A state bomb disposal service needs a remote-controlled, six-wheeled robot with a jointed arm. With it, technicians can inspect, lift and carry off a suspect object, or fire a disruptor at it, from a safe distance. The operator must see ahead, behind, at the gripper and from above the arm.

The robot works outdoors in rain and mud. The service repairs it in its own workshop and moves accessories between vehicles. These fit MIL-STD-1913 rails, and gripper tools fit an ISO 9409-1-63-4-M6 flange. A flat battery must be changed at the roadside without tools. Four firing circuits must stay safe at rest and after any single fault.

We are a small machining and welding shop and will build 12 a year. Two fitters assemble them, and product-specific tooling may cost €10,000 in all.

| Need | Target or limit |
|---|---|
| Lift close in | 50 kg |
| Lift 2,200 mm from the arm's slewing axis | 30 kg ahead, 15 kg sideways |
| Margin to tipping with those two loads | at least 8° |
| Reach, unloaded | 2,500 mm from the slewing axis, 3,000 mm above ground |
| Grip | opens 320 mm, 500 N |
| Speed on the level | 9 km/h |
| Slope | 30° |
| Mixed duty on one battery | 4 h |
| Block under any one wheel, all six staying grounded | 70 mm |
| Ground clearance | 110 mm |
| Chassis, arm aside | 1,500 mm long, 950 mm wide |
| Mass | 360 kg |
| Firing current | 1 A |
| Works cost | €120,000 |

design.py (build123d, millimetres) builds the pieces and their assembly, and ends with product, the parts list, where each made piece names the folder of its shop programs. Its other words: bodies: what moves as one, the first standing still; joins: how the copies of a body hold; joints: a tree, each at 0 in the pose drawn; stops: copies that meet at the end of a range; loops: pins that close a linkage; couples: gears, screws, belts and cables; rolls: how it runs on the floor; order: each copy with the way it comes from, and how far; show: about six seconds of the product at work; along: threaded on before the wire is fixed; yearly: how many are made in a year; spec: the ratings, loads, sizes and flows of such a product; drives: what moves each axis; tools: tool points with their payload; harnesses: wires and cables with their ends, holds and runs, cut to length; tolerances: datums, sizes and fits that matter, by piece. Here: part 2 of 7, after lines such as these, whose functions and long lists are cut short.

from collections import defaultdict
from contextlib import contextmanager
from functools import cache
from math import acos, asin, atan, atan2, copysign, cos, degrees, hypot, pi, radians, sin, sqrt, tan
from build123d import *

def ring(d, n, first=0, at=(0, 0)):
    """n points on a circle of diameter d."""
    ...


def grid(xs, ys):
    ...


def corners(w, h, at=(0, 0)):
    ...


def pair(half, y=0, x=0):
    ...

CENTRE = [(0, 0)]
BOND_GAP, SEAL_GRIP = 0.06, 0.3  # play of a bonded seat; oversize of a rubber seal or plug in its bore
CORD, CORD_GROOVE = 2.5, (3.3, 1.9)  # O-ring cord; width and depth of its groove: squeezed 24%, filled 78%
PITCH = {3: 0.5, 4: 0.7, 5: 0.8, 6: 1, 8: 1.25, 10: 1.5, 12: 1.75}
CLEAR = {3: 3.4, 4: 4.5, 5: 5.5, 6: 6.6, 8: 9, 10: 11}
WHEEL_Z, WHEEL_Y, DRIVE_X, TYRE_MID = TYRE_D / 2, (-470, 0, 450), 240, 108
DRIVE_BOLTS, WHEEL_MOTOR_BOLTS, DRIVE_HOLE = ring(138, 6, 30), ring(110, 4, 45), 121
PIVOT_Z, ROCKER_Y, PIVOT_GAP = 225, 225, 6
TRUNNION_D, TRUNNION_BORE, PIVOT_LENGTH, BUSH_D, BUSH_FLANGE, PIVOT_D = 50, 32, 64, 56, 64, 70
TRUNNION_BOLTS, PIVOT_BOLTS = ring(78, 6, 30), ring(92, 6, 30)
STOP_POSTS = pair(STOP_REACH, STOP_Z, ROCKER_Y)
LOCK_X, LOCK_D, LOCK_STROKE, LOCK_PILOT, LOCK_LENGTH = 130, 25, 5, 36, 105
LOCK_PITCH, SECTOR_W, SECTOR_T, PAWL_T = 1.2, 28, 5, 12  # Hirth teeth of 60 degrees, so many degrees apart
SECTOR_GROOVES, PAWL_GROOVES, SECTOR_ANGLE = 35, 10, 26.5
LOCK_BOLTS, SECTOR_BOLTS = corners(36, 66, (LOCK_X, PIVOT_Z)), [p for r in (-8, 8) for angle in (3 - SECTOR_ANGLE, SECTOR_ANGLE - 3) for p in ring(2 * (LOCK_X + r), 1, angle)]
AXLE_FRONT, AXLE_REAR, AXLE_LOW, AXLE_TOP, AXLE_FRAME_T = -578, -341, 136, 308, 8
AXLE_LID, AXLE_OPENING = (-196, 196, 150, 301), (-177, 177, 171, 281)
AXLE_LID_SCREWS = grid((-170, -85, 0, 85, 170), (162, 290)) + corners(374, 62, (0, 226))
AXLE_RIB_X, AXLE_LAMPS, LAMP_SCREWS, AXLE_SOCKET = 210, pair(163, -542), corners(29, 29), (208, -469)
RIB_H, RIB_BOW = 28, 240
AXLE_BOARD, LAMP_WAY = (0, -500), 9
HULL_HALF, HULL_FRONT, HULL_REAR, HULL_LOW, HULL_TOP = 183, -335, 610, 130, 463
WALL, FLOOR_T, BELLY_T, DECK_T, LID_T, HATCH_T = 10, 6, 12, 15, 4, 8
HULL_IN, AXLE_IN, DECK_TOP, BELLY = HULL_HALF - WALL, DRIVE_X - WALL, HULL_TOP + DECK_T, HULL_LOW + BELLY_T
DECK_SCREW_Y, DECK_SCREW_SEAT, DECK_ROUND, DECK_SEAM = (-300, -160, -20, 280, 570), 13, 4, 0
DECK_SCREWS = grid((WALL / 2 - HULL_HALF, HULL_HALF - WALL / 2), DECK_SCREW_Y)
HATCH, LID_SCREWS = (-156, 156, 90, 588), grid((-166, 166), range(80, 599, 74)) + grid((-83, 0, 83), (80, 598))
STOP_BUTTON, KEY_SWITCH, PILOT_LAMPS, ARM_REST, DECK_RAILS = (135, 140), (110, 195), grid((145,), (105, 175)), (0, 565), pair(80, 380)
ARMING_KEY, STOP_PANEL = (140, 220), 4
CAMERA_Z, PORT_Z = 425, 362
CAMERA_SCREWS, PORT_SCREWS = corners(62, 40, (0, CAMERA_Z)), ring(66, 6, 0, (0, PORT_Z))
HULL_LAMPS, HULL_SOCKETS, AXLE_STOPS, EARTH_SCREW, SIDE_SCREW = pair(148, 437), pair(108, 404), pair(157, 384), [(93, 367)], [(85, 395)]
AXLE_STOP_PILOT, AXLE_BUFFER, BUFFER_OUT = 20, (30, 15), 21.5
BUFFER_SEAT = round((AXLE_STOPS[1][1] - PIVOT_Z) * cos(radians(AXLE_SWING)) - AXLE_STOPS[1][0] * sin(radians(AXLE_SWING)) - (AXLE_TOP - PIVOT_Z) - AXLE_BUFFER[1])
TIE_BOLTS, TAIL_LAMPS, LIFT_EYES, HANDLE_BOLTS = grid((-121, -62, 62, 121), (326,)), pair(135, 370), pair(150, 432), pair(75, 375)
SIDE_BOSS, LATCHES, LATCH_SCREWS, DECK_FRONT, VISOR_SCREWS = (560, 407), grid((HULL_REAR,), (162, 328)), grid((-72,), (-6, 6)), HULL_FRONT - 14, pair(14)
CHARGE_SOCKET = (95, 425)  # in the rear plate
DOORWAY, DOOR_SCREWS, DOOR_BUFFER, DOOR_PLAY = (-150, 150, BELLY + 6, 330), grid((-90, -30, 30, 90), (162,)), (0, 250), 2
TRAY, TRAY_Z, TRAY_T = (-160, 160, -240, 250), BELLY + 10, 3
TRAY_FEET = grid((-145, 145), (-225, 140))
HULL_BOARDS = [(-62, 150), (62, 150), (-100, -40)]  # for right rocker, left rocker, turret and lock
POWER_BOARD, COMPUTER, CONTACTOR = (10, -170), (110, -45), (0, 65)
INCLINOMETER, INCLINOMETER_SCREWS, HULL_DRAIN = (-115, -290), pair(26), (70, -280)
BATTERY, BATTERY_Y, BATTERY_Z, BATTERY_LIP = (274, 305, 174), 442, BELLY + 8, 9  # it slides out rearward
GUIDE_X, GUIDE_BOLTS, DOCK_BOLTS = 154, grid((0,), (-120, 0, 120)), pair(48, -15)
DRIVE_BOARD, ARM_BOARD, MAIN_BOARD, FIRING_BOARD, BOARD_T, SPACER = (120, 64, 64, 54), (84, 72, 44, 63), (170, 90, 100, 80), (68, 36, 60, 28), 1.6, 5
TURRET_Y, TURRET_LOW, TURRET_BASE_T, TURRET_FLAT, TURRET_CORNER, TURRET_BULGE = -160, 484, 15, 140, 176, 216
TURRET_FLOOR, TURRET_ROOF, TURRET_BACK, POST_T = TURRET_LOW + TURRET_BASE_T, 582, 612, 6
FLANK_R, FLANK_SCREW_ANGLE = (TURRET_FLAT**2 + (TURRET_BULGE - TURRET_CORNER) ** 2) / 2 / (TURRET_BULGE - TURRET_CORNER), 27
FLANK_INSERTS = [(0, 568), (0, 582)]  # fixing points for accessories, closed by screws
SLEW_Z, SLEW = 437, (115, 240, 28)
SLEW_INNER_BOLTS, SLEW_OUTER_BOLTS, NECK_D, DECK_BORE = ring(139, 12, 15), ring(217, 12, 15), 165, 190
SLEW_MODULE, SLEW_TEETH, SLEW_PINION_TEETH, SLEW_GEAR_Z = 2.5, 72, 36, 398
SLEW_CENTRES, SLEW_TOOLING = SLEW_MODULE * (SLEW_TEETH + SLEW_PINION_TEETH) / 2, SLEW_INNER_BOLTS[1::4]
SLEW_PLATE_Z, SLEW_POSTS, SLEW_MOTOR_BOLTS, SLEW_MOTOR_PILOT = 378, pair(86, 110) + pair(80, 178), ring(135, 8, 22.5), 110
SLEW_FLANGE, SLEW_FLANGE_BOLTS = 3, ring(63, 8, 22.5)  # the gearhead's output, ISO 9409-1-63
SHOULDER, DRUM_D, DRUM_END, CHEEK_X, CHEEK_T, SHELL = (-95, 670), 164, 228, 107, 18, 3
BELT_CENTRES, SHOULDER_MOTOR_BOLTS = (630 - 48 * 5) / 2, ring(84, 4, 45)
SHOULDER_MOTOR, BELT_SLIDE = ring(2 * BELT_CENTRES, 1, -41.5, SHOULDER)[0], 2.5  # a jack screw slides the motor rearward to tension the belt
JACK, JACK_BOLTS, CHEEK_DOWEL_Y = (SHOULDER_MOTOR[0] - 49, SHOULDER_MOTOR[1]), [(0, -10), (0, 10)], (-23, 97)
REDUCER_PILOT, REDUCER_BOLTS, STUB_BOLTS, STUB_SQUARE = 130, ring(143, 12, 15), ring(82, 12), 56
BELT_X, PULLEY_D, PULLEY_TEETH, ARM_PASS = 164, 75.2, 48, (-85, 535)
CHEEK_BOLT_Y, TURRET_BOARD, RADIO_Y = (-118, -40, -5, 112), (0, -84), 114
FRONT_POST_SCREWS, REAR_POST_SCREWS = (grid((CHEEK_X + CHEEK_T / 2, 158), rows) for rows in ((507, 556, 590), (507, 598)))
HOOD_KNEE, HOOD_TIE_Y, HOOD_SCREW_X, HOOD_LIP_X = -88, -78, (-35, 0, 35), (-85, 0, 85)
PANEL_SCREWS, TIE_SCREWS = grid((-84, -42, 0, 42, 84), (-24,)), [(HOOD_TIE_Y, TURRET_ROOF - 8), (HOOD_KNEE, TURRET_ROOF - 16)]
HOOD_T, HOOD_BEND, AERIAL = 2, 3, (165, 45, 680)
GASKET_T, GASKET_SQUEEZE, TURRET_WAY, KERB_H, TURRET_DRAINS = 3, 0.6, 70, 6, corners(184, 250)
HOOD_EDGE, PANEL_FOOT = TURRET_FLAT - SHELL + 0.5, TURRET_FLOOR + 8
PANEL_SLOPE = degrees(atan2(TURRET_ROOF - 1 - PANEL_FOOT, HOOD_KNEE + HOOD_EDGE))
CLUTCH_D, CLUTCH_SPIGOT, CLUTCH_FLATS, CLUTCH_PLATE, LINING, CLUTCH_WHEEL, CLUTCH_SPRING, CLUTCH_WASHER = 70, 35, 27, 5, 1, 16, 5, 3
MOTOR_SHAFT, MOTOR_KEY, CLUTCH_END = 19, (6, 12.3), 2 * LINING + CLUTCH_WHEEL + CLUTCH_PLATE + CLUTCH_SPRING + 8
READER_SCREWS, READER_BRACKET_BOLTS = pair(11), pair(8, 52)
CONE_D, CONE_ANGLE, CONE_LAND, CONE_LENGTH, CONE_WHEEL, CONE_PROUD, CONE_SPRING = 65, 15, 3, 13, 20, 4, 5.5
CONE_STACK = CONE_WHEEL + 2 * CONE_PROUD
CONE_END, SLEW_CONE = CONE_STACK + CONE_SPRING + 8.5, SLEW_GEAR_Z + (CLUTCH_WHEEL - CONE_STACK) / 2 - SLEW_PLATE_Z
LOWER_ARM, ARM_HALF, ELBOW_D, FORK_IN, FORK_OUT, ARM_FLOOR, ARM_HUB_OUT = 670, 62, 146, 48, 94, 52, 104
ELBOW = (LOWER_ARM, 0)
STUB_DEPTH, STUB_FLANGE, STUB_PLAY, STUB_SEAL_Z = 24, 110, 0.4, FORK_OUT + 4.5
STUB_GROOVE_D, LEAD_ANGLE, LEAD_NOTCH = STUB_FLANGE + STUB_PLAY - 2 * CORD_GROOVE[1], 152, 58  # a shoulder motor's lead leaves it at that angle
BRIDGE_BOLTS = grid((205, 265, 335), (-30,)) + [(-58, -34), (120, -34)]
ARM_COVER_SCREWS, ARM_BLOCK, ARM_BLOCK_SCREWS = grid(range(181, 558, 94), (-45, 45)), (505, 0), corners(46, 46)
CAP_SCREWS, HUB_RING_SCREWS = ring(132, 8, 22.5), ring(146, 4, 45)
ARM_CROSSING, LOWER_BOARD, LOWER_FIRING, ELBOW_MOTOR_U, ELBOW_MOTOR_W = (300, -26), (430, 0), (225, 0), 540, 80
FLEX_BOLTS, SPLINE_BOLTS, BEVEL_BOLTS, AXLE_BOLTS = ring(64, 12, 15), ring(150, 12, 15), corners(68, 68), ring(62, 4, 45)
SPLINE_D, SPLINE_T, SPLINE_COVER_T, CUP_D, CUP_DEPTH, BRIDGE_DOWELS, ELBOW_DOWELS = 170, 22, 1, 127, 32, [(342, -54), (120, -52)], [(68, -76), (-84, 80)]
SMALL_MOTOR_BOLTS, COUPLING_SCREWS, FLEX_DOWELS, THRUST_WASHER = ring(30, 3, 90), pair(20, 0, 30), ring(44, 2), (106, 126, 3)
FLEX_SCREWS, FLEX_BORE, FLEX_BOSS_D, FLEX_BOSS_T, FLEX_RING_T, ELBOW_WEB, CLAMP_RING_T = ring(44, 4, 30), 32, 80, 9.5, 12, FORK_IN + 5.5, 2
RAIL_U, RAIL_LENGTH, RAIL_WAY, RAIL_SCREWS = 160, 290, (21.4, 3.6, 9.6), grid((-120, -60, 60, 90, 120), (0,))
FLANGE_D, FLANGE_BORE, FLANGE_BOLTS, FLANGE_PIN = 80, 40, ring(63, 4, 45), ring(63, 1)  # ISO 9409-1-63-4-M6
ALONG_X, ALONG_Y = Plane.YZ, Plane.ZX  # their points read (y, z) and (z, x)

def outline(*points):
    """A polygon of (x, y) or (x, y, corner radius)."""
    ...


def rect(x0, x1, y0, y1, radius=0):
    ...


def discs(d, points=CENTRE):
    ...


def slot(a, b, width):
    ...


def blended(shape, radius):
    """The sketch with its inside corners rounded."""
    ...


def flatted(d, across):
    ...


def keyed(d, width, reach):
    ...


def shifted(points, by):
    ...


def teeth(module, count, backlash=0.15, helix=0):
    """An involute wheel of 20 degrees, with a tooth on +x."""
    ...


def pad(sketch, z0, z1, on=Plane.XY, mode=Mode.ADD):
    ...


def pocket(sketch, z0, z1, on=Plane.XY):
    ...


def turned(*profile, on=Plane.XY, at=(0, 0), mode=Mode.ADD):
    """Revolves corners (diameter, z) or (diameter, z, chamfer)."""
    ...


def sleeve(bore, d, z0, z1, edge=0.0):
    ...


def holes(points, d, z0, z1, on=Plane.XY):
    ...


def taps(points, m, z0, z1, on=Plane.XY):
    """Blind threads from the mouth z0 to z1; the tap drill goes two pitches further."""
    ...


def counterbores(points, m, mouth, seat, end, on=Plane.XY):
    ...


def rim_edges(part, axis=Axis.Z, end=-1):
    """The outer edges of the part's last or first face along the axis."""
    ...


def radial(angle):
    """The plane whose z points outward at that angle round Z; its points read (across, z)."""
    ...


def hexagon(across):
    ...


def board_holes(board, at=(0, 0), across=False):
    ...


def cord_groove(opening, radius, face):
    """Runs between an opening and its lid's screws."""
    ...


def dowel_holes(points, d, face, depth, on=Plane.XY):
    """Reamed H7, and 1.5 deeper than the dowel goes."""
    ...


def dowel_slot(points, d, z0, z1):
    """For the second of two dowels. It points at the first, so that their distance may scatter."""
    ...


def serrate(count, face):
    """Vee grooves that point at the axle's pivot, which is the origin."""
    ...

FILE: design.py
def make_lock_sector():
    with BuildPart() as sector:
        pad((discs(2 * LOCK_X + SECTOR_W) - discs(2 * LOCK_X - SECTOR_W)) & outline((0, 0), *ring(4 * LOCK_X, 1, -SECTOR_ANGLE), *ring(4 * LOCK_X, 1, SECTOR_ANGLE)), 0, SECTOR_T)
        holes(SECTOR_BOLTS, 6, 0, SECTOR_T)
        serrate(SECTOR_GROOVES, SECTOR_T)
    return sector.part


# ---------------------------------------------------------------- front axle box
def make_axle_end():
    wheel = (WHEEL_Y[0], WHEEL_Z)
    with BuildPart() as plate:
        pad(rect(AXLE_FRONT, AXLE_REAR, AXLE_LOW, AXLE_TOP, 2), 0, WALL)
        holes([wheel], DRIVE_HOLE, 0, WALL)
        holes(shifted([(z, y) for y, z in DRIVE_BOLTS], wheel), 8, 0, WALL)
    return plate.part


def make_axle_back():
    """Its outer face, z = 0, carries the lock's sector."""
    pivot = (0, PIVOT_Z)
    with BuildPart() as plate:
        pad(rect(-AXLE_IN, AXLE_IN, AXLE_LOW, AXLE_TOP) + (discs(300, [(0, AXLE_TOP - 141)]) & rect(-60, 60, PIVOT_Z, 400)), 0, WALL)
        holes([pivot], TRUNNION_D, 0, WALL)
        holes(shifted(TRUNNION_BOLTS, pivot), 8, 0, WALL)
        holes(shifted(SECTOR_BOLTS, pivot), CLEAR[6], 0, WALL)
    return plate.part


def make_axle_frame():
    with BuildPart() as plate:
        pad(rect(-AXLE_IN, AXLE_IN, AXLE_LOW, AXLE_TOP), 0, AXLE_FRAME_T)
        pocket(rect(*AXLE_OPENING, 12), 0, AXLE_FRAME_T)
        cord_groove(AXLE_OPENING, 12, AXLE_FRAME_T)
        holes(AXLE_LID_SCREWS, 5, 0, AXLE_FRAME_T)
    return plate.part


def axle_plan():
    return rect(-AXLE_IN, AXLE_IN, AXLE_FRONT + AXLE_FRAME_T, AXLE_REAR - WALL)


def make_axle_floor():
    with BuildPart() as plate:
        pad(axle_plan(), 0, FLOOR_T)
        holes(board_holes(DRIVE_BOARD, AXLE_BOARD), 3, 0, FLOOR_T)
    return plate.part


def make_axle_top():
    with BuildPart() as plate:
        pad(axle_plan(), 0, FLOOR_T)
        for x, y in AXLE_LAMPS:
            holes(pair(18, y + 10, x), CLEAR[4], 0, FLOOR_T)
            holes([(x, y + 10)], LAMP_WAY, 0, FLOOR_T)
        holes([AXLE_SOCKET], 20, 0, FLOOR_T)
    return plate.part


def make_axle_rib():
    with BuildPart() as rib:
        pad(discs(2 * RIB_BOW, [(RIB_BOW - RIB_H, 0)]) & rect(-RIB_H - 1, 0, -82, 82), 0, AXLE_FRAME_T)
        for y in (-48, -16, 16, 48):
            pocket(slot((-12, y - 6), (-12, y + 6), 9), 0, AXLE_FRAME_T)
    return rib.part


def make_axle_lid():
    with BuildPart() as lid:
        pad(rect(*AXLE_LID, 8), 0, LID_T)
        holes(AXLE_LID_SCREWS, CLEAR[5], 0, LID_T)
    return lid.part


def make_lamp_grommet():
    """Lines the hole under each lamp of the axle"""
    d = LAMP_WAY + SEAL_GRIP
    with BuildPart() as bush:
        turned((6, -1.5), (13, -1.5), (13, 0), (d, 0), (d, FLOOR_T, 0.5), (6, FLOOR_T))
    return bush.part


def make_lamp_housing():
    with BuildPart() as housing:
        pad(outline((-25, 0), (25, 0), (25, 48, 18), (-25, 48, 18)), -22, 22)
        holes([(0, 24)], 32, 6, 22)
        taps(shifted(LAMP_SCREWS, (0, 24)), 3, 22, 15)
        holes([(0, 24)], 26, -18, 6)
        holes([(-10, 0)], LAMP_WAY, 0, 20, ALONG_Y)
        taps([(-10, -18), (-10, 18)], 4, 0, 8, ALONG_Y)
    return housing.part


def make_lamp_insert():
    with BuildPart() as lamp:
        turned((0, 0), (31.8, 0), (31.8, 19, 0.5), (0, 19))
        pad(rect(-18.5, 18.5, -18.5, 18.5, 4), 16, 18)
        holes(ring(19, 6) + CENTRE, 7, 17, 19)
        holes(LAMP_SCREWS, CLEAR[3], 16, 18)
    return lamp.part


def make_axle_socket():
    with BuildPart() as socket:
        turned((0, -12), (20, -12), (20, 0), (42, 0), (42, 6, 2), (26, 9), (26, 16, 2), (10, 16), (10, 24, 2), (0, 24))
    return socket.part


# ---------------------------------------------------------------- hull
def make_hull_side():
    pivot = (ROCKER_Y, PIVOT_Z)
    with BuildPart() as plate:
        pad(rect(HULL_FRONT, HULL_REAR, HULL_LOW, HULL_TOP), 0, WALL)
        holes([pivot], PIVOT_D, 0, WALL)
        holes(shifted(PIVOT_BOLTS, pivot), 8, 0, WALL)
        holes(STOP_POSTS, CLEAR[10], 0, WALL)
        holes([SIDE_BOSS], 10, 0, WALL)
        holes([p for latch in LATCHES for p in shifted(LATCH_SCREWS, latch)] + SIDE_SCREW, 4, 0, WALL)
        taps(grid((WALL / 2,), DECK_SCREW_Y), 6, HULL_TOP, HULL_TOP - 14, ALONG_Y)
    return plate.part


def hull_end():
    """What the front and rear plates share: the outline and the driving camera's window."""
    pad(rect(-HULL_IN, HULL_IN, HULL_LOW, HULL_TOP), 0, WALL)
    pocket(slot(*pair(15, CAMERA_Z), 32), 0, WALL)
    holes(CAMERA_SCREWS, 4, 0, WALL)


def make_hull_front():
    with BuildPart() as plate:
        hull_end()
        holes([(0, PIVOT_Z)], PIVOT_D, 0, WALL)
        holes(shifted(PIVOT_BOLTS, (0, PIVOT_Z)), 8, 0, WALL)
        holes([(LOCK_X, PIVOT_Z)], LOCK_PILOT, 0, WALL)
        holes(LOCK_BOLTS, 6, 0, WALL)
        holes(AXLE_STOPS, AXLE_STOP_PILOT, 0, WALL)
        holes(EARTH_SCREW, 8, 0, WALL)
        holes([(0, PORT_Z)], 50, 0, WALL)
        holes(PORT_SCREWS + [p for at in HULL_SOCKETS for p in corners(20, 20, at)], 3, 0, WALL)
        holes(HULL_SOCKETS, 17, 0, WALL)
        holes(HULL_LAMPS, 10, 0, WALL)
        holes(TIE_BOLTS, CLEAR[8], 0, WALL)
    return plate.part


def make_hull_rear():
    with BuildPart() as plate:
        hull_end()
        holes(TAIL_LAMPS + LIFT_EYES, 10, 0, WALL)
        holes(HANDLE_BOLTS, CLEAR[6], 0, WALL)
        holes([CHARGE_SOCKET], 25, 0, WALL)
        holes(corners(28, 28, CHARGE_SOCKET), 3, 0, WALL)
        pocket(rect(*DOORWAY, 8), 0, WALL)
    return plate.part


def make_hull_floor():
    """The belly plate, which grounds on rubble and carries the battery."""
    guides = [p for x in (GUIDE_X, -GUIDE_X) for p in shifted(GUIDE_BOLTS, (x, BATTERY_Y))]
    with BuildPart() as plate:
        pad(rect(-HULL_IN, HULL_IN, HULL_FRONT + WALL, HULL_REAR - WALL), 0, BELLY_T)
        holes(TRAY_FEET + guides + shifted(DOCK_BOLTS, (0, BATTERY_Y - BATTERY[1] / 2)), 6, 0, BELLY_T)
        taps(shifted(INCLINOMETER_SCREWS, INCLINOMETER), 4, BELLY_T, BELLY_T - 8.2)
        holes([HULL_DRAIN], 12, 0, BELLY_T)
    return plate.part


def make_battery_guide():
    """The battery's lip runs in its groove, on -x"""
    slide, floor = BATTERY_Z - BELLY, BATTERY[0] / 2 + BATTERY_LIP + 0.3 - GUIDE_X
    with BuildPart() as guide:
        pad(rect(-16, 8, -140, 140), 0, 18)
        pocket(rect(-16, floor, -140, 140), slide, slide + 4.5)
        counterbores(GUIDE_BOLTS, 6, 18, 10, 0)
    return guide.part


def make_battery_door():
    """z = 0 on the hull; a latch lies in the notch at each corner, and the four squeeze the seal."""
    with BuildPart() as door:
        pad(rect(-HULL_HALF - 4, HULL_HALF + 4, DOORWAY[2] - 10, DOORWAY[3] + 16, 3), -WALL, 0)
        with Locations(*[p for _, z in LATCHES for p in pair(HULL_HALF + 4, z)]):
            Box(8, 12.6, 2 * WALL, mode=Mode.SUBTRACT)
        cord_groove(DOORWAY, 8, 0)
        holes(DOOR_SCREWS, CLEAR[5], -WALL, 0)
        holes([DOOR_BUFFER], CLEAR[6], -WALL, 0)
    return door.part


def make_door_hook():
    """Hangs the door on the doorway's sill, with play enough to stay off the seal until the latches draw it home"""
    sill, slack, back = DOORWAY[2], WALL + DOOR_PLAY, WALL + 5
    with BuildPart() as bar:
        pad(outline((sill + 22, 0), (sill, 0), (sill, slack), (sill - 3, slack), (sill - 5, slack + 2), (sill - 5, back), (sill + 22, back)), -100, 100, ALONG_X)
        holes(DOOR_SCREWS, 5, 0, back)
    return bar.part


def make_door_buffer():
    with BuildPart() as buffer:
        turned((6, 0), (30, 0), (30, 17, 2), (0, 17), (0, 7), (6, 7))
    return buffer.part


def make_door_latch():
    """Drawn shut, with its claw behind the door; z = 0 on the hull's side"""
    with BuildPart() as latch:
        pad(rect(-78, -14, -12, 12, 3), 0, 2)
        pad(outline((2, -64), (7, -64, 2), (14, -30, 8), (12, -16, 4), (2, -16)), -10, 10, ALONG_Y)
        pad(outline((0.3, -20), (4.3, -20), (4.3, WALL + 4, 3), (-8, WALL + 4, 1), (-8, WALL), (0.3, WALL)), -6, 6, ALONG_Y)
        holes(LATCH_SCREWS, CLEAR[4], 0, 2)
    return latch.part


def make_gap_pad():
    with BuildPart() as part:
        pad(rect(-9, 9, -15, 15, 3), 0, SPACER)
    return part.part


def make_front_tie():
    """Stiffens the front plate above the axle's pivot"""
    with BuildPart() as bar:
        pad(rect(-140, 140, TIE_BOLTS[0][1] - 14, TIE_BOLTS[0][1] + 10, 3), 0, DECK_T)
        holes(TIE_BOLTS, 8, 0, DECK_T)
    return bar.part


def make_deck():
    axis = (0, TURRET_Y)
    with BuildPart() as deck:
        pad(rect(-HULL_HALF - 5, HULL_HALF + 5, DECK_FRONT, HULL_REAR + 4, 16), 0, DECK_T)
        fillet(rim_edges(deck), DECK_ROUND)
        pocket(rect(-HULL_HALF - 5, HULL_HALF + 5, DECK_SEAM - 1.7, DECK_SEAM + 1.7), DECK_T - 1, DECK_T)
        pocket(rect(*HATCH, 20), 0, DECK_T)
        cord_groove(HATCH, 20, DECK_T)
        holes([axis], DECK_BORE, 0, DECK_T)
        holes([axis], SLEW[1], 0, SLEW_Z + SLEW[2] - HULL_TOP)
        holes(shifted(SLEW_OUTER_BOLTS, axis), 8, 0, DECK_T)
        holes(shifted(SLEW_POSTS, axis), 8, 0, DECK_T)
        counterbores(DECK_SCREWS, 6, DECK_T, DECK_SCREW_SEAT, 0)
        holes(LID_SCREWS, 5, 0, DECK_T)
        taps([(DECK_T / 2, x + dx) for x, _ in HULL_LAMPS for dx, _ in VISOR_SCREWS], 4, DECK_FRONT, DECK_FRONT + 10, ALONG_Y)
    return deck.part


def make_lamp_visor():
    """Stands out from the deck's edge over a lamp."""
    with BuildPart() as visor:
        pad(rect(-24, 24, -DECK_T / 2, DECK_T / 2, 4), 0, 18)
        chamfer(rim_edges(visor), 2)
        counterbores(VISOR_SCREWS, 4, 18, 12, 0)
    return visor.part


def deck_rail_screws():
    return [(x, y + along) for x, y in DECK_RAILS for along, _ in RAIL_SCREWS]


def make_hatch_lid():
    with BuildPart() as lid:
        pad(rect(0.5 - HULL_IN, HULL_IN - 0.5, HATCH[2] - 17, HATCH[3] + 17, 8), 0, HATCH_T)
        holes(LID_SCREWS, CLEAR[5], 0, HATCH_T)
        holes([STOP_BUTTON], 22.3, 0, HATCH_T)  # IEC 60947-5-1, 22 mm
        holes([STOP_BUTTON], 42, 0, HATCH_T - STOP_PANEL)  # which clamps panels of 1 to 6
        holes([KEY_SWITCH, ARMING_KEY], 12.5, 0, HATCH_T)
        holes([ARM_REST, *PILOT_LAMPS], 8, 0, HATCH_T)
        holes(deck_rail_screws(), 4, 0, HATCH_T)
    return lid.part


def make_port_cover():
    """A grille, through which the hull breathes; a membrane behind it keeps the water out."""
    with BuildPart() as cover:
        pad(discs(76), 0, 2)
        holes(CENTRE + [p for k in range(1, 5) for p in ring(10 * k, 6 * k)], 2.5, 0, 2)
        holes(shifted(PORT_SCREWS, (0, -PORT_Z)), CLEAR[3], 0, 2)
    return cover.part


def make_vent_membrane():
    with BuildPart() as membrane:
        pad(discs(49), -0.3, 0)
    return membrane.part


def make_tow_boss():
    with BuildPart() as boss:
        turned((CLEAR[10], 0), (46, 0), (46, 28, 5), (22, 28, 2), (22, 10), (CLEAR[10], 10))
    return boss.part


def make_axle_stop():
    """The axle box's top swings up against the buffer on its flat, -y. With 6 kN there, the pilot bears 35 MPa and the screw 5 kN."""
    pilot, tail = AXLE_STOP_PILOT - 0.06, 0.5 - WALL
    with BuildPart() as boss:
        turned((0, tail), (pilot, tail, 0.5), (pilot, 0), (52, 0), (52, PIVOT_GAP, 1.5), (44, PIVOT_GAP), (44, 39, 2), (22, 39, 2), (22, 31), (0, 31))
        pocket(rect(-30, 30, -30, -BUFFER_SEAT), PIVOT_GAP, 39)
        taps(CENTRE, 10, tail, tail + 20)
        taps([(BUFFER_OUT, 0)], 8, -BUFFER_SEAT, 0, ALONG_Y)
        turned((0, 2 * PITCH[8]), (8 - PITCH[8], 2 * PITCH[8]), (0, 3 * PITCH[8]), on=ALONG_Y, at=(BUFFER_OUT, 0), mode=Mode.SUBTRACT)  # the drill's point
    return boss.part


def make_axle_buffer():
    d, height = AXLE_BUFFER
    with BuildPart() as buffer:
        turned((0, -12), (8, -12, 0.8), (8, 0), (d, 0), (d, height, 1.5), (0, height))
    return buffer.part


def make_tray():
    with BuildPart() as tray:
        pad(rect(*TRAY, 10), 0, TRAY_T)
        holes(TRAY_FEET, CLEAR[6], 0, TRAY_T)
        holes([p for at in HULL_BOARDS for p in board_holes(DRIVE_BOARD, at, True)] + board_holes(MAIN_BOARD, POWER_BOARD), 3, 0, TRAY_T)
        holes(corners(60, 112, COMPUTER) + pair(32, CONTACTOR[1], CONTACTOR[0]), 4, 0, TRAY_T)
    return tray.part


def make_tray_mount():
    with BuildPart() as mount:
        turned((0, -8), (6, -8), (6, 0), (20, 0), (20, TRAY_Z - BELLY), (6, TRAY_Z - BELLY), (6, 2), (0, 2))
    return mount.part


def make_battery():
    """Its contacts face forward, into the dock; the grip is sunk in its back."""
    w, d, h = BATTERY
    with BuildPart() as pack:
        pad(rect(-w / 2, w / 2, -d / 2, d / 2, 10), 0, h)
        pad(rect(-w / 2 - BATTERY_LIP, w / 2 + BATTERY_LIP, -d / 2, d / 2, 10), 0, 4)
        pocket(rect(h - 55, h - 25, -60, 60, 10), d / 2 - 25, d / 2, ALONG_Y)
        pocket(rect(h - 55, h - 10, -60, 60, 10), d / 2 - 25, d / 2 - 6, ALONG_Y)
        pocket(rect(21.5, 42.5, -35.5, 35.5, 3), -d / 2, 13 - d / 2, ALONG_Y)
    return pack.part


def make_battery_dock():
    """y = 0 on the battery's front, z = 0 on the floor."""
    lift = BATTERY_Z - BELLY
    with BuildPart() as dock:
        pad(rect(-58, 58, -30, 0, 3), 0, 6)
        pad(rect(-40, 40, -30, 0, 3), 6, lift + 55)
        pad(rect(lift + 22, lift + 42, -35, 35, 3), 0, 12, ALONG_Y)
        holes(DOCK_BOLTS, CLEAR[6], 0, 6)
    return dock.part


def make_charge_socket():
    with BuildPart() as socket:
        pad(rect(-18, 18, -18, 18, 3), 0, 2)
        turned((0, -20), (24, -20), (24, 0), (29, 0), (29, 18, 2), (0, 18))
        holes(corners(28, 28), CLEAR[3], 0, 2)
    return socket.part


def make_computer():
    with BuildPart() as case:
        pad(rect(-40, 40, -50, 50, 3), 0, 45)
        pad(rect(-40, 40, -62, 62, 3), 0, 3)
        holes(corners(60, 112), CLEAR[4], 0, 3)
        with Locations((0, 0, 45)), GridLocations(8, 0, 9, 1):
            Box(4, 100, 12, mode=Mode.SUBTRACT)
    return case.part


def make_contactor():
    with BuildPart() as case:
        pad(slot((-32, 0), (32, 0), 16), 0, 3)
        turned((0, 0), (44, 0), (44, 55, 3), (0, 55))
        holes(pair(32), CLEAR[4], 0, 3)
    return case.part


def make_inclinometer():
    with BuildPart() as case:
        pad(rect(-32, 32, -18, 18, 5), 0, 3)
        pad(rect(-20, 20, -18, 18, 3), 3, 24)
        holes(INCLINOMETER_SCREWS, CLEAR[4], 0, 3)
    return case.part


def make_drain_valve():
    """Lies within the belly plate; drawn shut"""
    with BuildPart() as valve:
        turned((6, 0), (12, 0, 0.8), (12, BELLY_T), (0, BELLY_T), (0, 5), (6, 5))
        pocket(hexagon(6), BELLY_T - 5, BELLY_T)
    return valve.part


def make_driving_camera():
    ears = shifted(CAMERA_SCREWS, (0, -CAMERA_Z))
    with BuildPart() as camera:
        pad(slot(*pair(15), 30), -35, 0)
        pad(slot(*pair(22), 46) + discs(11, ears), 0, 4)
        pad(slot(*pair(20), 28), 4, 10)
        holes(CENTRE, 20, 7, 10)
        holes(pair(23), 14, 7, 10)
        pad(discs(3.8, corners(25, 21)), 10, 11)  # heads of the bezel's screws
        holes(ears, CLEAR[4], 0, 4)
    return camera.part


def make_marker_lamp():
    with BuildPart() as lamp:
        pad(discs(10), -WALL - 2, 0)
        pad(rect(-24, 24, -12, 12, 5), 0, 14)
        pad(rect(-19, 19, 9, 12), 14, 20)
        holes(pair(11, -1), 15, 12, 14)
    return lamp.part


def make_hull_socket():
    with BuildPart() as socket:
        pad(rect(-13.5, 13.5, -13.5, 13.5, 3), 0, 2)
        turned((0, -16), (16, -16), (16, 0), (19, 0), (19, 11, 1.5), (0, 11))
        holes(corners(20, 20), CLEAR[3], 0, 2)
    return socket.part


def make_eye_bolt():
    with BuildPart() as eye:
        turned((0, -17), (10, -17), (10, 0), (25, 0), (20, 8), (0, 8))
        with Locations((0, 0, 23)):
            Torus(17.5, 5, rotation=(90, 0, 0))
    return eye.part


def make_handle():
    half = HANDLE_BOLTS[1][0]
    with BuildPart() as handle:
        with BuildLine(Plane.XZ) as path:
            FilletPolyline((-half, 0), (-half, 35), (half, 35), (half, 0), radius=15)
        sweep(discs(12, [(-half, 0)]), path.line)
        holes(pair(half), 6, 0, 13)
    return handle.part


def make_stop_button():
    with BuildPart() as button:
        turned((0, -16), (22, -16), (22, 0), (34, 0), (30, 18), (22, 18), (22, 24), (40, 24), (40, 40, 5), (0, 40))
    return button.part


def make_key_switch():
    with BuildPart() as switch:
        turned((0, -26), (11, -26), (11, -19), (12, -19), (12, 0), (17, 0), (17, 4, 1), (0, 4))
        pocket(rect(-0.8, 0.8, -3.5, 3.5), 0, 4)
    return switch.part


def make_pilot_lamp():
    with BuildPart() as lamp:
        turned((0, -24), (8, -24), (8, 0), (12, 0), (12, 3, 1), (7, 3), (5, 6), (0, 6))
    return lamp.part


def make_stop_contacts():
    with BuildPart() as block:
        sleeve(22, 30, -18, -STOP_PANEL)
        pad(rect(-15, 15, -20, 20, 2), -48, -18)
    return block.part


def make_arm_rest():
    with BuildPart() as rest:
        pad(rect(-55, 55, -24, 24, 14), 0, 54)
        fillet(rim_edges(rest), 12)
        pad(discs(8), -14, 0)
    return rest.part


# ---------------------------------------------------------------- slip clutch
def clutch_spigot(z):
    """Profile of the spigot and its M30 x 1.5 thread, from the back of the first lining at z."""
    end = z + 2 * LINING + CLUTCH_WHEEL + CLUTCH_PLATE + CLUTCH_SPRING
    return (CLUTCH_SPIGOT - 0.06, z), (CLUTCH_SPIGOT - 0.06, end - 3, 0.5), (27.5, end - 3), (27.5, end), (30, end), (30, z + CLUTCH_END + CLUTCH_WASHER, 1)


def clutch_flats(z0, z1):
    pocket(discs(CLUTCH_SPIGOT + 2) - flatted(CLUTCH_SPIGOT + 2, CLUTCH_FLATS), z0, z1)


def make_clutch_hub():
    spigot = clutch_spigot(0)
    end = spigot[-1][1]
    with BuildPart() as hub:
        turned((MOTOR_SHAFT, -CLUTCH_PLATE, 0.5), (CLUTCH_D, -CLUTCH_PLATE, 0.5), (CLUTCH_D, 0), *spigot, (23, end), (23, CLUTCH_END), (MOTOR_SHAFT, CLUTCH_END))
        clutch_flats(LINING + CLUTCH_WHEEL, end)
        pocket(keyed(MOTOR_SHAFT, *MOTOR_KEY), -CLUTCH_PLATE, end)
    return hub.part


def make_clutch_plate():
    with BuildPart() as plate:
        pad(discs(CLUTCH_D) - flatted(CLUTCH_SPIGOT + 0.3, CLUTCH_FLATS + 0.3), 0, CLUTCH_PLATE)
    return plate.part


def make_backing_washer():
    """Seats the whole face of the wave spring against the nut."""
    with BuildPart() as washer:
        pad(discs(CLUTCH_D + 2) - flatted(30.4, CLUTCH_FLATS + 0.4), 0, CLUTCH_WASHER)
    return washer.part


def cone_d(z):
    """At z from a cone's back."""
    return CONE_D - 2 * (z - CONE_LAND) * tan(radians(CONE_ANGLE))


def make_clutch_cone():
    with BuildPart() as cone:
        turned((0, 0), (CONE_D, 0, 0.5), (CONE_D, CONE_LAND), (cone_d(CONE_LENGTH), CONE_LENGTH), (0, CONE_LENGTH))
        pocket(flatted(CLUTCH_SPIGOT + 0.1, CLUTCH_FLATS + 0.1) + discs(6.4, corners(20, 22)), 0, CONE_LENGTH)  # the corners are relieved for the cutter
    return cone.part


def cone_seats():
    """The bore of a wheel that stands on z = 0."""
    mouth, waist = cone_d(CONE_PROUD), cone_d(CONE_LENGTH + 0.5)
    turned((0, 0), (mouth, 0), (waist, CONE_WHEEL / 2 - 0.5), (waist, CONE_WHEEL / 2 + 0.5), (mouth, CONE_WHEEL), (0, CONE_WHEEL), mode=Mode.SUBTRACT)


def cone_spigot(z):
    """Profile of the spigot and its M30 x 1.5 thread, from the back of the first cone at z."""
    relief = z + CONE_STACK - 1.5
    return (CLUTCH_SPIGOT, z), (CLUTCH_SPIGOT, relief, 0.5), (27.5, relief), (27.5, relief + 3), (30, relief + 3), (30, z + CONE_END, 1)


# ---------------------------------------------------------------- turret drive
def make_slewing_outer_ring():
    with BuildPart() as part:
        turned((178.5, 0), (SLEW[1], 0, 1.4), (SLEW[1], SLEW[2], 1.4), (178.5, SLEW[2]), (178.5, 22), (194.5, 14), (178.5, 6))
        counterbores(SLEW_OUTER_BOLTS, 8, 0, 8.6, SLEW[2])
    return part.part


def make_slewing_inner_ring():
    with BuildPart() as part:
        turned((SLEW[0], 0, 1.4), (178.3, 0), (178.3, 6), (194.3, 14), (178.3, 22), (178.3, SLEW[2]), (SLEW[0], SLEW[2], 1.4))
        holes(SLEW_INNER_BOLTS, 8, 0, SLEW[2])
    return part.part


def make_turret_neck():
    height, pilot = TURRET_LOW - SLEW_Z - SLEW[2], SLEW[0] - 0.05
    with BuildPart() as neck:
        turned((100, -4, 1), (pilot, -4, 0.5), (pilot, 0), (NECK_D, 0, 1), (NECK_D, height, 1), (100, height, 1))
        holes(SLEW_INNER_BOLTS, CLEAR[8], 0, height)
    return neck.part


def make_slewing_gear():
    height, pilot = SLEW_Z - SLEW_GEAR_Z, SLEW[0] - 0.05
    with BuildPart() as gear:
        pad(teeth(SLEW_MODULE, SLEW_TEETH, 0.2) - discs(110), 0, CLUTCH_WHEEL)
        turned((100, -7, 1), (110, -7, 0.5), (110, 0), (156, 0), (156, height, 1), (pilot, height), (pilot, height + 4, 0.5), (100, height + 4, 1))
        counterbores(SLEW_INNER_BOLTS[::2], 8, 0, 11, height)
        holes(SLEW_TOOLING, CLEAR[6], 0, height)
    return gear.part


def make_slewing_pinion():
    with BuildPart() as gear:
        pad(teeth(SLEW_MODULE, SLEW_PINION_TEETH, 0.2), 0, CONE_WHEEL)
        cone_seats()
    return gear.part


def make_pinion_shaft():
    """Bolted to the gearhead's flange; z = 0 behind the first cone."""
    face = SLEW_FLANGE - SLEW_CONE
    with BuildPart() as shaft:
        turned((0, face - 3), (FLANGE_BORE - 0.03, face - 3, 0.5), (FLANGE_BORE - 0.03, face), (FLANGE_D, face, 0.5), (FLANGE_D, 0, 0.5), *cone_spigot(0), (0, CONE_END))
        clutch_flats(0, CONE_END)
        counterbores(SLEW_FLANGE_BOLTS, 6, 0, -6.5, face)
    return shaft.part


def make_slewing_plate():
    motor = (0, SLEW_CENTRES)
    with BuildPart() as plate:
        pad(outline((-30, 58, 8), (30, 58, 8), (102, 100, 14), (94, 188, 14), (30, 207, 12), (-30, 207, 12), (-94, 188, 14), (-102, 100, 14)), 0, WALL)
        holes([motor], SLEW_MOTOR_PILOT, 0, WALL)
        holes(shifted(SLEW_MOTOR_BOLTS, motor), 5, 0, WALL)
        holes(SLEW_POSTS, CLEAR[8], 0, WALL)
        holes(shifted(READER_SCREWS, (0, 67)), 3, 0, WALL)
    return plate.part


def make_slewing_post():
    with BuildPart() as post:
        sleeve(CLEAR[8], 24, 0, HULL_TOP - SLEW_PLATE_Z - WALL, 0.5)
    return post.part


def make_turret_motor():
    pilot = SLEW_MOTOR_PILOT - 0.05
    with BuildPart() as case:
        turned((0, -195), (70, -195, 3), (70, -95), (110, -95, 3), (110, -8), (145, -8), (145, 0), (pilot, 0), (pilot, SLEW_FLANGE, 0.5), (FLANGE_D + 2, SLEW_FLANGE), (FLANGE_D + 0.1, 0), (FLANGE_D + 0.1, -25), (0, -25))
        holes(SLEW_MOTOR_BOLTS, CLEAR[5], -8, 0)
    return case.part


def make_turret_motor_shaft():
    with BuildPart() as flange:
        pad(discs(FLANGE_D), -25, SLEW_FLANGE)
        holes(CENTRE, FLANGE_BORE, SLEW_FLANGE - 6, SLEW_FLANGE)
        holes(SLEW_FLANGE_BOLTS, 6, SLEW_FLANGE - 14, SLEW_FLANGE)
    return flange.part


# ---------------------------------------------------------------- turret
def turret_plan(inset=0.0):
    """Flat in front and behind, bulged at the sides."""
    left, right = (discs(2 * (FLANK_R - inset), [(s * (TURRET_BULGE - FLANK_R), 0)]) for s in (1, -1))
    return left & right & rect(-300, 300, inset - TURRET_FLAT, TURRET_FLAT - inset)


def flank_screws(s):
    """The planes on a fairing's flank at the two screws that go into the base."""
    middle = Pos(s * (TURRET_BULGE - FLANK_R), 0, TURRET_BASE_T / 2)
    return [Plane(middle * radial(90 - 90 * s + angle).location).offset(FLANK_R) for angle in (-FLANK_SCREW_ANGLE, FLANK_SCREW_ANGLE)]


def turret_side(inset, low):
    """The fairing from the side: it leaves the drum on a tangent and falls to the rear post."""
    r, lean, flat, back = DRUM_D / 2 - inset - 0.5, radians(42), TURRET_FLAT - inset, TURRET_BACK - inset
    y, z = SHOULDER[0] + r * sin(lean), SHOULDER[1] + r * cos(lean)
    return outline((-flat, low), (flat, low), (flat, back), (y + (z - back) / tan(lean), back, 30 + inset), (y, z), (-flat, SHOULDER[1]))

def fairing_body(inset):
    """The fairing's outside, or with an inset the room within."""
    with BuildPart() as body:
        pad(turret_side(inset, TURRET_LOW - inset), CHEEK_X - inset, DRUM_END, ALONG_X)
        pad(turret_plan(inset), TURRET_LOW - 10, 800, mode=Mode.INTERSECT)
        flank = body.faces().filter_by(GeomType.CYLINDER).filter_by(lambda f: f.center().X > TURRET_CORNER)
        fillet([e for f in flank for e in f.edges() if e.bounding_box().min.Z > TURRET_BACK - 5 and e.bounding_box().min.Y > SHOULDER[0]], 14 - inset)
        with BuildPart(mode=Mode.PRIVATE) as drum:
            pad(discs(DRUM_D - 2 * inset, [SHOULDER]), CHEEK_X - inset, DRUM_END - inset, ALONG_X)
            fillet(rim_edges(drum, Axis.X), 20 - inset)
        add(drum.part)
    return body.part


@cache
def make_left_fairing():
    outside, room = fairing_body(0), fairing_body(SHELL)
    with BuildPart() as fairing:
        add(outside)
        turned((0, 625), (44, 625), (32, AERIAL[2], 1), (0, AERIAL[2]), at=AERIAL[:2])
        add(room, mode=Mode.SUBTRACT)
        for flank, insert in zip(flank_screws(1), FLANK_INSERTS):
            pad(discs(13, [insert]), -1, -12, flank)
            holes([insert], 6, 1, -10, flank)
            pad(discs(9, [(0, TURRET_LOW)]), -1, -SHELL - 0.5, flank)
            holes([(0, TURRET_LOW)], CLEAR[4], 1, -SHELL - 1, flank)
        holes([AERIAL[:2]], 12.6, 610, AERIAL[2])
        holes([AERIAL[:2]], 26, 610, AERIAL[2] - 8)
        for s, screws in ((-1, FRONT_POST_SCREWS), (1, REAR_POST_SCREWS)):
            inner, outer = ([(z, x) for x, z in screws if (x > CHEEK_X + CHEEK_T) == out] for out in (False, True))
            pad(discs(13, outer), s * (TURRET_FLAT - 1), s * (TURRET_FLAT - 14), ALONG_Y)
            holes(outer, 6, s * TURRET_FLAT, s * (TURRET_FLAT - 14), ALONG_Y)
            holes(inner, CLEAR[5], s * TURRET_FLAT, s * (TURRET_FLAT - SHELL), ALONG_Y)
    return fairing.part


def make_right_fairing():
    with BuildPart() as fairing:
        mirror(make_left_fairing(), Plane.YZ)
    return fairing.part


def cheek_bolts(ys=CHEEK_BOLT_Y):
    return grid((-CHEEK_X - CHEEK_T / 2, CHEEK_X + CHEEK_T / 2), ys)


def cheek_dowels(s):
    return grid((s * (CHEEK_X + CHEEK_T / 2),), CHEEK_DOWEL_Y)


def make_turret_base():
    edge = TURRET_FLAT - SHELL - 0.5
    with BuildPart() as base:
        pad(turret_plan(SHELL + 0.5), 0, TURRET_BASE_T)
        holes(CENTRE, TURRET_WAY, 0, TURRET_BASE_T)
        holes(TURRET_DRAINS, 5.5, 0, TURRET_BASE_T)  # they drip on the deck, outside the turret's seal
        counterbores(SLEW_INNER_BOLTS, 8, TURRET_BASE_T, 7, 0)
        counterbores(cheek_bolts(), 8, 0, 8.5, TURRET_BASE_T)
        dowel_holes(cheek_bolts(CHEEK_DOWEL_Y[:1]), 8, TURRET_BASE_T, -10)
        for s in (1, -1):
            dowel_slot(cheek_dowels(s), 8, TURRET_BASE_T - 11, TURRET_BASE_T)
        holes(board_holes(DRIVE_BOARD, TURRET_BOARD), 3, 0, TURRET_BASE_T)
        holes(pair(62, RADIO_Y), 4, 0, TURRET_BASE_T)
        for s in (1, -1):
            taps(grid((TURRET_BASE_T / 2,), HOOD_LIP_X), 4, s * edge, s * (edge - 10), ALONG_Y)
            for flank in flank_screws(s):
                taps(CENTRE, 4, -SHELL - 0.5, -SHELL - 10.5, flank)
    return base.part


def make_turret_kerb():
    """Stands round the cables' way into the hull, so that water on the turret's floor takes the drains"""
    spigot, bore = TURRET_WAY - 0.3, TURRET_WAY - 6
    with BuildPart() as kerb:
        turned((bore, -8, 1), (spigot, -8, 0.5), (spigot, 0), (102, 0), (102, KERB_H, 0.5), (bore, KERB_H, 3))
    return kerb.part


def make_turret_cheek():
    edge, middle = TURRET_FLAT - SHELL, CHEEK_T / 2
    with BuildPart() as cheek:
        pad(turret_side(SHELL + 0.5, TURRET_FLOOR) + discs(DRUM_D - 2 * SHELL - 1, [SHOULDER]) + rect(-edge, edge, TURRET_FLOOR, TURRET_BACK - SHELL - 0.5), 0, CHEEK_T)
        holes([(-141, 599)], 13, 0, CHEEK_T)  # corner relief
        holes([SHOULDER], REDUCER_PILOT, 0, CHEEK_T)
        holes(shifted(REDUCER_BOLTS, SHOULDER), 6, 0, CHEEK_T)
        pocket(slot(*pair(BELT_SLIDE, *SHOULDER_MOTOR[::-1]), 68.2), 0, CHEEK_T)
        pocket(slot(SHOULDER_MOTOR, *ring(2 * LEAD_NOTCH, 1, LEAD_ANGLE, SHOULDER_MOTOR), 11), 0, CHEEK_T)  # the motor's lead passes here
        holes(shifted(JACK_BOLTS, JACK), 4, 0, CHEEK_T)
        holes(shifted(SHOULDER_MOTOR_BOLTS, SHOULDER_MOTOR), 5, 0, CHEEK_T)
        pocket(Pos(*ARM_PASS) * outline((-24, -28, 12), (32, -28, 12), (32, 22, 12), (-24, 22, 28)), 0, CHEEK_T)
        holes([(RADIO_Y, 550)], 24, 0, CHEEK_T)
        holes(TIE_SCREWS, CLEAR[5], 0, CHEEK_T)
        dowel_holes(grid((middle,), CHEEK_DOWEL_Y), 8, TURRET_FLOOR, 10, ALONG_Y)
        taps(grid((middle,), CHEEK_BOLT_Y), 8, TURRET_FLOOR, TURRET_FLOOR + 16, ALONG_Y)
        for s, screws in ((-1, FRONT_POST_SCREWS), (1, REAR_POST_SCREWS)):
            taps([(z, middle) for x, z in screws if x < CHEEK_X + CHEEK_T], 5, s * edge, s * (edge - 9), ALONG_X)
    return cheek.part


def post_plate(top, screws):
    pad(rect(CHEEK_X, TURRET_CORNER - 1, TURRET_LOW, top, 2), 0, POST_T)
    holes(screws, CLEAR[5], 0, POST_T)


def make_front_post():
    with BuildPart() as post:
        post_plate(600, FRONT_POST_SCREWS)
    return post.part


def make_rear_post():
    with BuildPart() as post:
        post_plate(TURRET_BACK, REAR_POST_SCREWS)
    return post.part


def hood_line():
    """The middle of the hood's 2 mm sheet, over the top to the rear lip. It slides out rearward under the arm."""
    return [(HOOD_KNEE, TURRET_ROOF - 1), (HOOD_EDGE, TURRET_ROOF - 1), (HOOD_EDGE, TURRET_LOW)]


def panel_line():
    """That of the front panel, which comes off forward."""
    return [(-HOOD_EDGE, TURRET_LOW), (-HOOD_EDGE, PANEL_FOOT), *ring(3, 1, 180 + PANEL_SLOPE, hood_line()[0])]


def panel_plane():
    """The middle of its slope: z outward, y upward from the knee."""
    return Plane((0, *hood_line()[0]), (1, 0, 0), (0, -sin(radians(PANEL_SLOPE)), cos(radians(PANEL_SLOPE))))


def turret_sheet(line):
    with BuildPart() as sheet:
        with BuildSketch(Plane.YZ):
            with BuildLine():
                FilletPolyline(*line, radius=HOOD_BEND)
            trace(line_width=HOOD_T)
        extrude(amount=CHEEK_X - GASKET_T + GASKET_SQUEEZE, both=True)
        holes(grid((TURRET_LOW + TURRET_BASE_T / 2,), HOOD_LIP_X), CLEAR[4], -TURRET_FLAT, TURRET_FLAT, ALONG_Y)
    return sheet.part


def make_turret_hood():
    with BuildPart() as hood:
        add(turret_sheet(hood_line()))
        holes(grid(HOOD_SCREW_X, (HOOD_TIE_Y,)), CLEAR[4], TURRET_ROOF - 3, TURRET_ROOF)
    return hood.part


def make_turret_panel():
    with BuildPart() as panel:
        add(turret_sheet(panel_line()))
        holes(PANEL_SCREWS, CLEAR[4], -HOOD_T, HOOD_T, panel_plane())
    return panel.part


def tie_section():
    knee, top, low = panel_plane().offset(-HOOD_T / 2).origin, TURRET_ROOF - HOOD_T, TURRET_ROOF - 32
    on_slope = [(knee.Y + (z - knee.Z) / tan(radians(PANEL_SLOPE)), z) for z in (top, low)]
    return [*on_slope, (HOOD_KNEE, low), (HOOD_TIE_Y + 6, top - 12), (HOOD_TIE_Y + 6, top)]


def make_turret_tie():
    """Joins the cheeks under the seam of hood and panel."""
    with BuildPart() as bar:
        pad(outline(*tie_section()), -CHEEK_X, CHEEK_X, ALONG_X)
        taps(grid(HOOD_SCREW_X, (HOOD_TIE_Y,)), 4, TURRET_ROOF - HOOD_T, TURRET_ROOF - 10)
        taps(PANEL_SCREWS, 4, -HOOD_T / 2, -8.5, panel_plane())
        for s in (1, -1):
            taps(TIE_SCREWS, 5, s * CHEEK_X, s * (CHEEK_X - 14), ALONG_X)
    return bar.part


def make_hood_gasket():
    """Bonded to a cheek; the edges of hood and panel press into it"""
    line = outline(*panel_line()[:2], *hood_line()).face().outer_wire()
    outside, inside = (Sketch([Face(line.offset_2d(by))]) for by in (3, -5))
    with BuildPart() as gasket:
        pad((outside - inside - outline(*tie_section())) & rect(-TURRET_FLAT, TURRET_FLAT, TURRET_FLOOR, TURRET_BACK), 0, GASKET_T)
    return gasket.part


def make_jack_block():
    with BuildPart() as block:
        pad(rect(-6, 6, -16, 16, 2), 0, 10)
        holes(JACK_BOLTS, CLEAR[4], 0, 10)
        holes([(0, 5)], 5, -6, 6, ALONG_X)
    return block.part


def make_shoulder_motor():
    with BuildPart() as case:
        turned((0, -130), (68, -130, 3), (68, 0, 2), (MOTOR_SHAFT + 0.1, 0), (MOTOR_SHAFT + 0.1, -15), (0, -15))
        pad(rect(-38, 38, -37, 37, 6), -30, -22)
        for x, y in SHOULDER_MOTOR_BOLTS:
            pocket(slot(*pair(BELT_SLIDE, y, x), CLEAR[5]), -30, -22)
    return case.part


def make_shoulder_reducer():
    """z is the distance from the arm's middle plane, as on its output and input."""
    seat = CHEEK_X + CHEEK_T
    with BuildPart() as case:
        turned((100.2, CHEEK_X), (REDUCER_PILOT - 0.04, CHEEK_X, 1), (REDUCER_PILOT - 0.04, seat), (155, seat), (155, seat + 14), (130, seat + 14), (130, 162, 3), (40.2, 162), (40.2, 135), (100.2, 135))
        holes(REDUCER_BOLTS, CLEAR[6], seat, seat + 14)
        holes(READER_BRACKET_BOLTS, 4, 154, 162)
    return case.part


def make_shoulder_reducer_output():
    """The flange, with the tube that guards the cable."""
    with BuildPart() as output:
        turned((18, ARM_HUB_OUT + 1, 2), (100, ARM_HUB_OUT + 1), (100, 134.9), (28, 134.9), (28, 190), (18, 190, 2))
        holes(STUB_BOLTS, 8, ARM_HUB_OUT + 1, ARM_HUB_OUT + 17)
    return output.part


def make_shoulder_reducer_input():
    with BuildPart() as shaft:
        sleeve(29, 40, 136, BELT_X + CLUTCH_WHEEL)
        pad(rect(18, 22.5, -4, 4), BELT_X, BELT_X + CLUTCH_WHEEL)
    return shaft.part


def pulley(bore):
    pad(discs(PULLEY_D) - discs(3.2, ring(PULLEY_D - 1, PULLEY_TEETH)) - bore, 0, CLUTCH_WHEEL)


def make_clutch_pulley():
    with BuildPart() as part:
        pulley(discs(CLUTCH_SPIGOT))
    return part.part


def make_reducer_pulley():
    with BuildPart() as part:
        pulley(keyed(39.98, 8, 22.8))
        for z in (-1, CLUTCH_WHEEL):
            sleeve(60, PULLEY_D + 9, z, z + 1)
    return part.part


def make_belt():
    with BuildPart() as belt:
        pad(slot(SHOULDER, SHOULDER_MOTOR, PULLEY_D + 3.4) - slot(SHOULDER, SHOULDER_MOTOR, PULLEY_D), -7.5, 7.5)
    return belt.part


def make_shoulder_stub():
    """Its square drives the lower arm, and the O-ring in its rim seals it in the hub ring"""
    face, half, tip = ARM_HUB_OUT + 1, STUB_SQUARE / 2 - 0.03, FORK_OUT - STUB_DEPTH
    low, high = (STUB_SEAL_Z + s * CORD_GROOVE[0] / 2 for s in (-1, 1))
    with BuildPart() as stub:
        turned((0, FORK_OUT), (STUB_FLANGE, FORK_OUT, 0.5), (STUB_FLANGE, low), (STUB_GROOVE_D, low), (STUB_GROOVE_D, high), (STUB_FLANGE, high), (STUB_FLANGE, face, 0.5), (0, face))
        pad(rect(-half, half, -half, half, 11), tip, FORK_OUT)
        turned((0, tip), (48, tip), (26, tip + 11), (26, face), (0, face), mode=Mode.SUBTRACT)
        counterbores(STUB_BOLTS, 8, FORK_OUT, FORK_OUT + 8.2, face)
    return stub.part


def make_reader_bracket():
    """Stands on the reducer's case and holds the reader beside the encoder ring"""
    with BuildPart() as bracket:
        pad(outline((46, 0), (60, 0), (60, 24), (21, 24), (21, 20), (46, 20, 3.5)), -15, 15, ALONG_X)
        holes(shifted(READER_SCREWS, (0, 27)), 3, 20, 24)
        holes(READER_BRACKET_BOLTS, CLEAR[4], 0, 24)
    return bracket.part


def make_radio():
    with BuildPart() as radio:
        pad(rect(-55, 55, -18, 18, 3), 0, 62)
        pad(rect(-68, 68, -12, 12, 3), 0, 3)
        holes(pair(62), CLEAR[4], 0, 3)
    return radio.part


def make_aerial():
    """A whip on a spring base."""
    coils = [(d, 6 + 7 * k + dz) for k in range(15) for d, dz in ((26, 0), (34, 2), (34, 5))]
    with BuildPart() as aerial:
        turned((0, -16), (12, -16), (12, 0), (30, 0), *coils, (26, 111), (18, 115), (18, 150), (14, 152), (13, 210), (7, 270), (6, 370, 2), (0, 370))
    return aerial.part


# ---------------------------------------------------------------- lower arm
def arm_cheek(s, elbow_floor):
    """What both cheeks share; s is 1 for the left one and -1 for the right. Each is a channel, which cover, hub ring and cap close."""
    inner, floor, outer = s * FORK_IN, s * ARM_FLOOR, s * FORK_OUT
    half, posts = STUB_SQUARE / 2, sorted({u for u, _ in ARM_COVER_SCREWS})
    bays = [rect(u0 + 6, u1 - 6, -47, 47, 10.5) for u0, u1 in zip(posts, posts[1:])] + [rect(86, 190, -26, 38, 10.5), rect(128, 190, -38, 0, 10.5)]
    groove = rect(0 if s < 0 else 100, 200, -10.5, 10.5)  # only the right one opens to the shoulder, for the cable
    with BuildPart() as cheek:
        pad(blended(discs(DRUM_D) + rect(0, LOWER_ARM, -ARM_HALF, ARM_HALF) + discs(ELBOW_D, [ELBOW]), 30), inner, outer)
        fillet(rim_edges(cheek, end=-1 if s > 0 else 0), 3)
        pocket(rect(-half, half, -half, half, 10.5) + groove + rect(150, 550, -38, 38, 10.5) + bays, floor, outer)
        holes([p for angle in (30, 60, 90, 120, 150, 180, 240, 270, 300, 330) for p in ring(114, 1, angle)], 26, floor, outer)
        pocket(rect(540, LOWER_ARM, -16, 16) + rect(520, 594, -38, 38, 10.5) + discs(118, [ELBOW]), elbow_floor, outer)
        holes([ARM_CROSSING], 24, inner, floor)
        holes(BRIDGE_BOLTS[:3], CLEAR[6], inner, floor)
        counterbores(BRIDGE_BOLTS[3:], 6, outer, floor, inner)
        dowel_holes(BRIDGE_DOWELS[:1], 8, inner, s * 10)
        dowel_slot(BRIDGE_DOWELS, 8, inner, inner + s * 11)
        taps(ARM_COVER_SCREWS + shifted(CAP_SCREWS, ELBOW) + HUB_RING_SCREWS, 4, outer, outer - s * 10)
    return cheek.part


def make_left_arm_cheek():
    """Holds the elbow's drive and a firing board. One dowel places the elbow's hub; the other, in a slot, only clocks it."""
    with BuildPart() as cheek:
        add(arm_cheek(1, ELBOW_MOTOR_W - 16))
        holes([ELBOW], FLEX_BOSS_D + 2, ELBOW_WEB, FORK_OUT)
        holes([ELBOW], 28, FORK_IN, ELBOW_WEB)
        holes(shifted(FLEX_BOLTS, ELBOW), CLEAR[8], FORK_IN, ELBOW_WEB)
        holes(shifted(FLEX_DOWELS[:1], ELBOW), 6, FORK_IN, ELBOW_WEB)
        dowel_slot(shifted(FLEX_DOWELS, ELBOW), 6, FORK_IN, ELBOW_WEB)
        taps(shifted(BEVEL_BOLTS, ELBOW), 5, ELBOW_MOTOR_W - 16, ELBOW_MOTOR_W - 25)
        holes(board_holes(FIRING_BOARD, LOWER_FIRING), 3, FORK_IN, ARM_FLOOR)
        holes([(ELBOW_MOTOR_U - 6, -31), (ELBOW_MOTOR_U - 6, 31)], 4, FORK_IN, ARM_FLOOR)
    return cheek.part
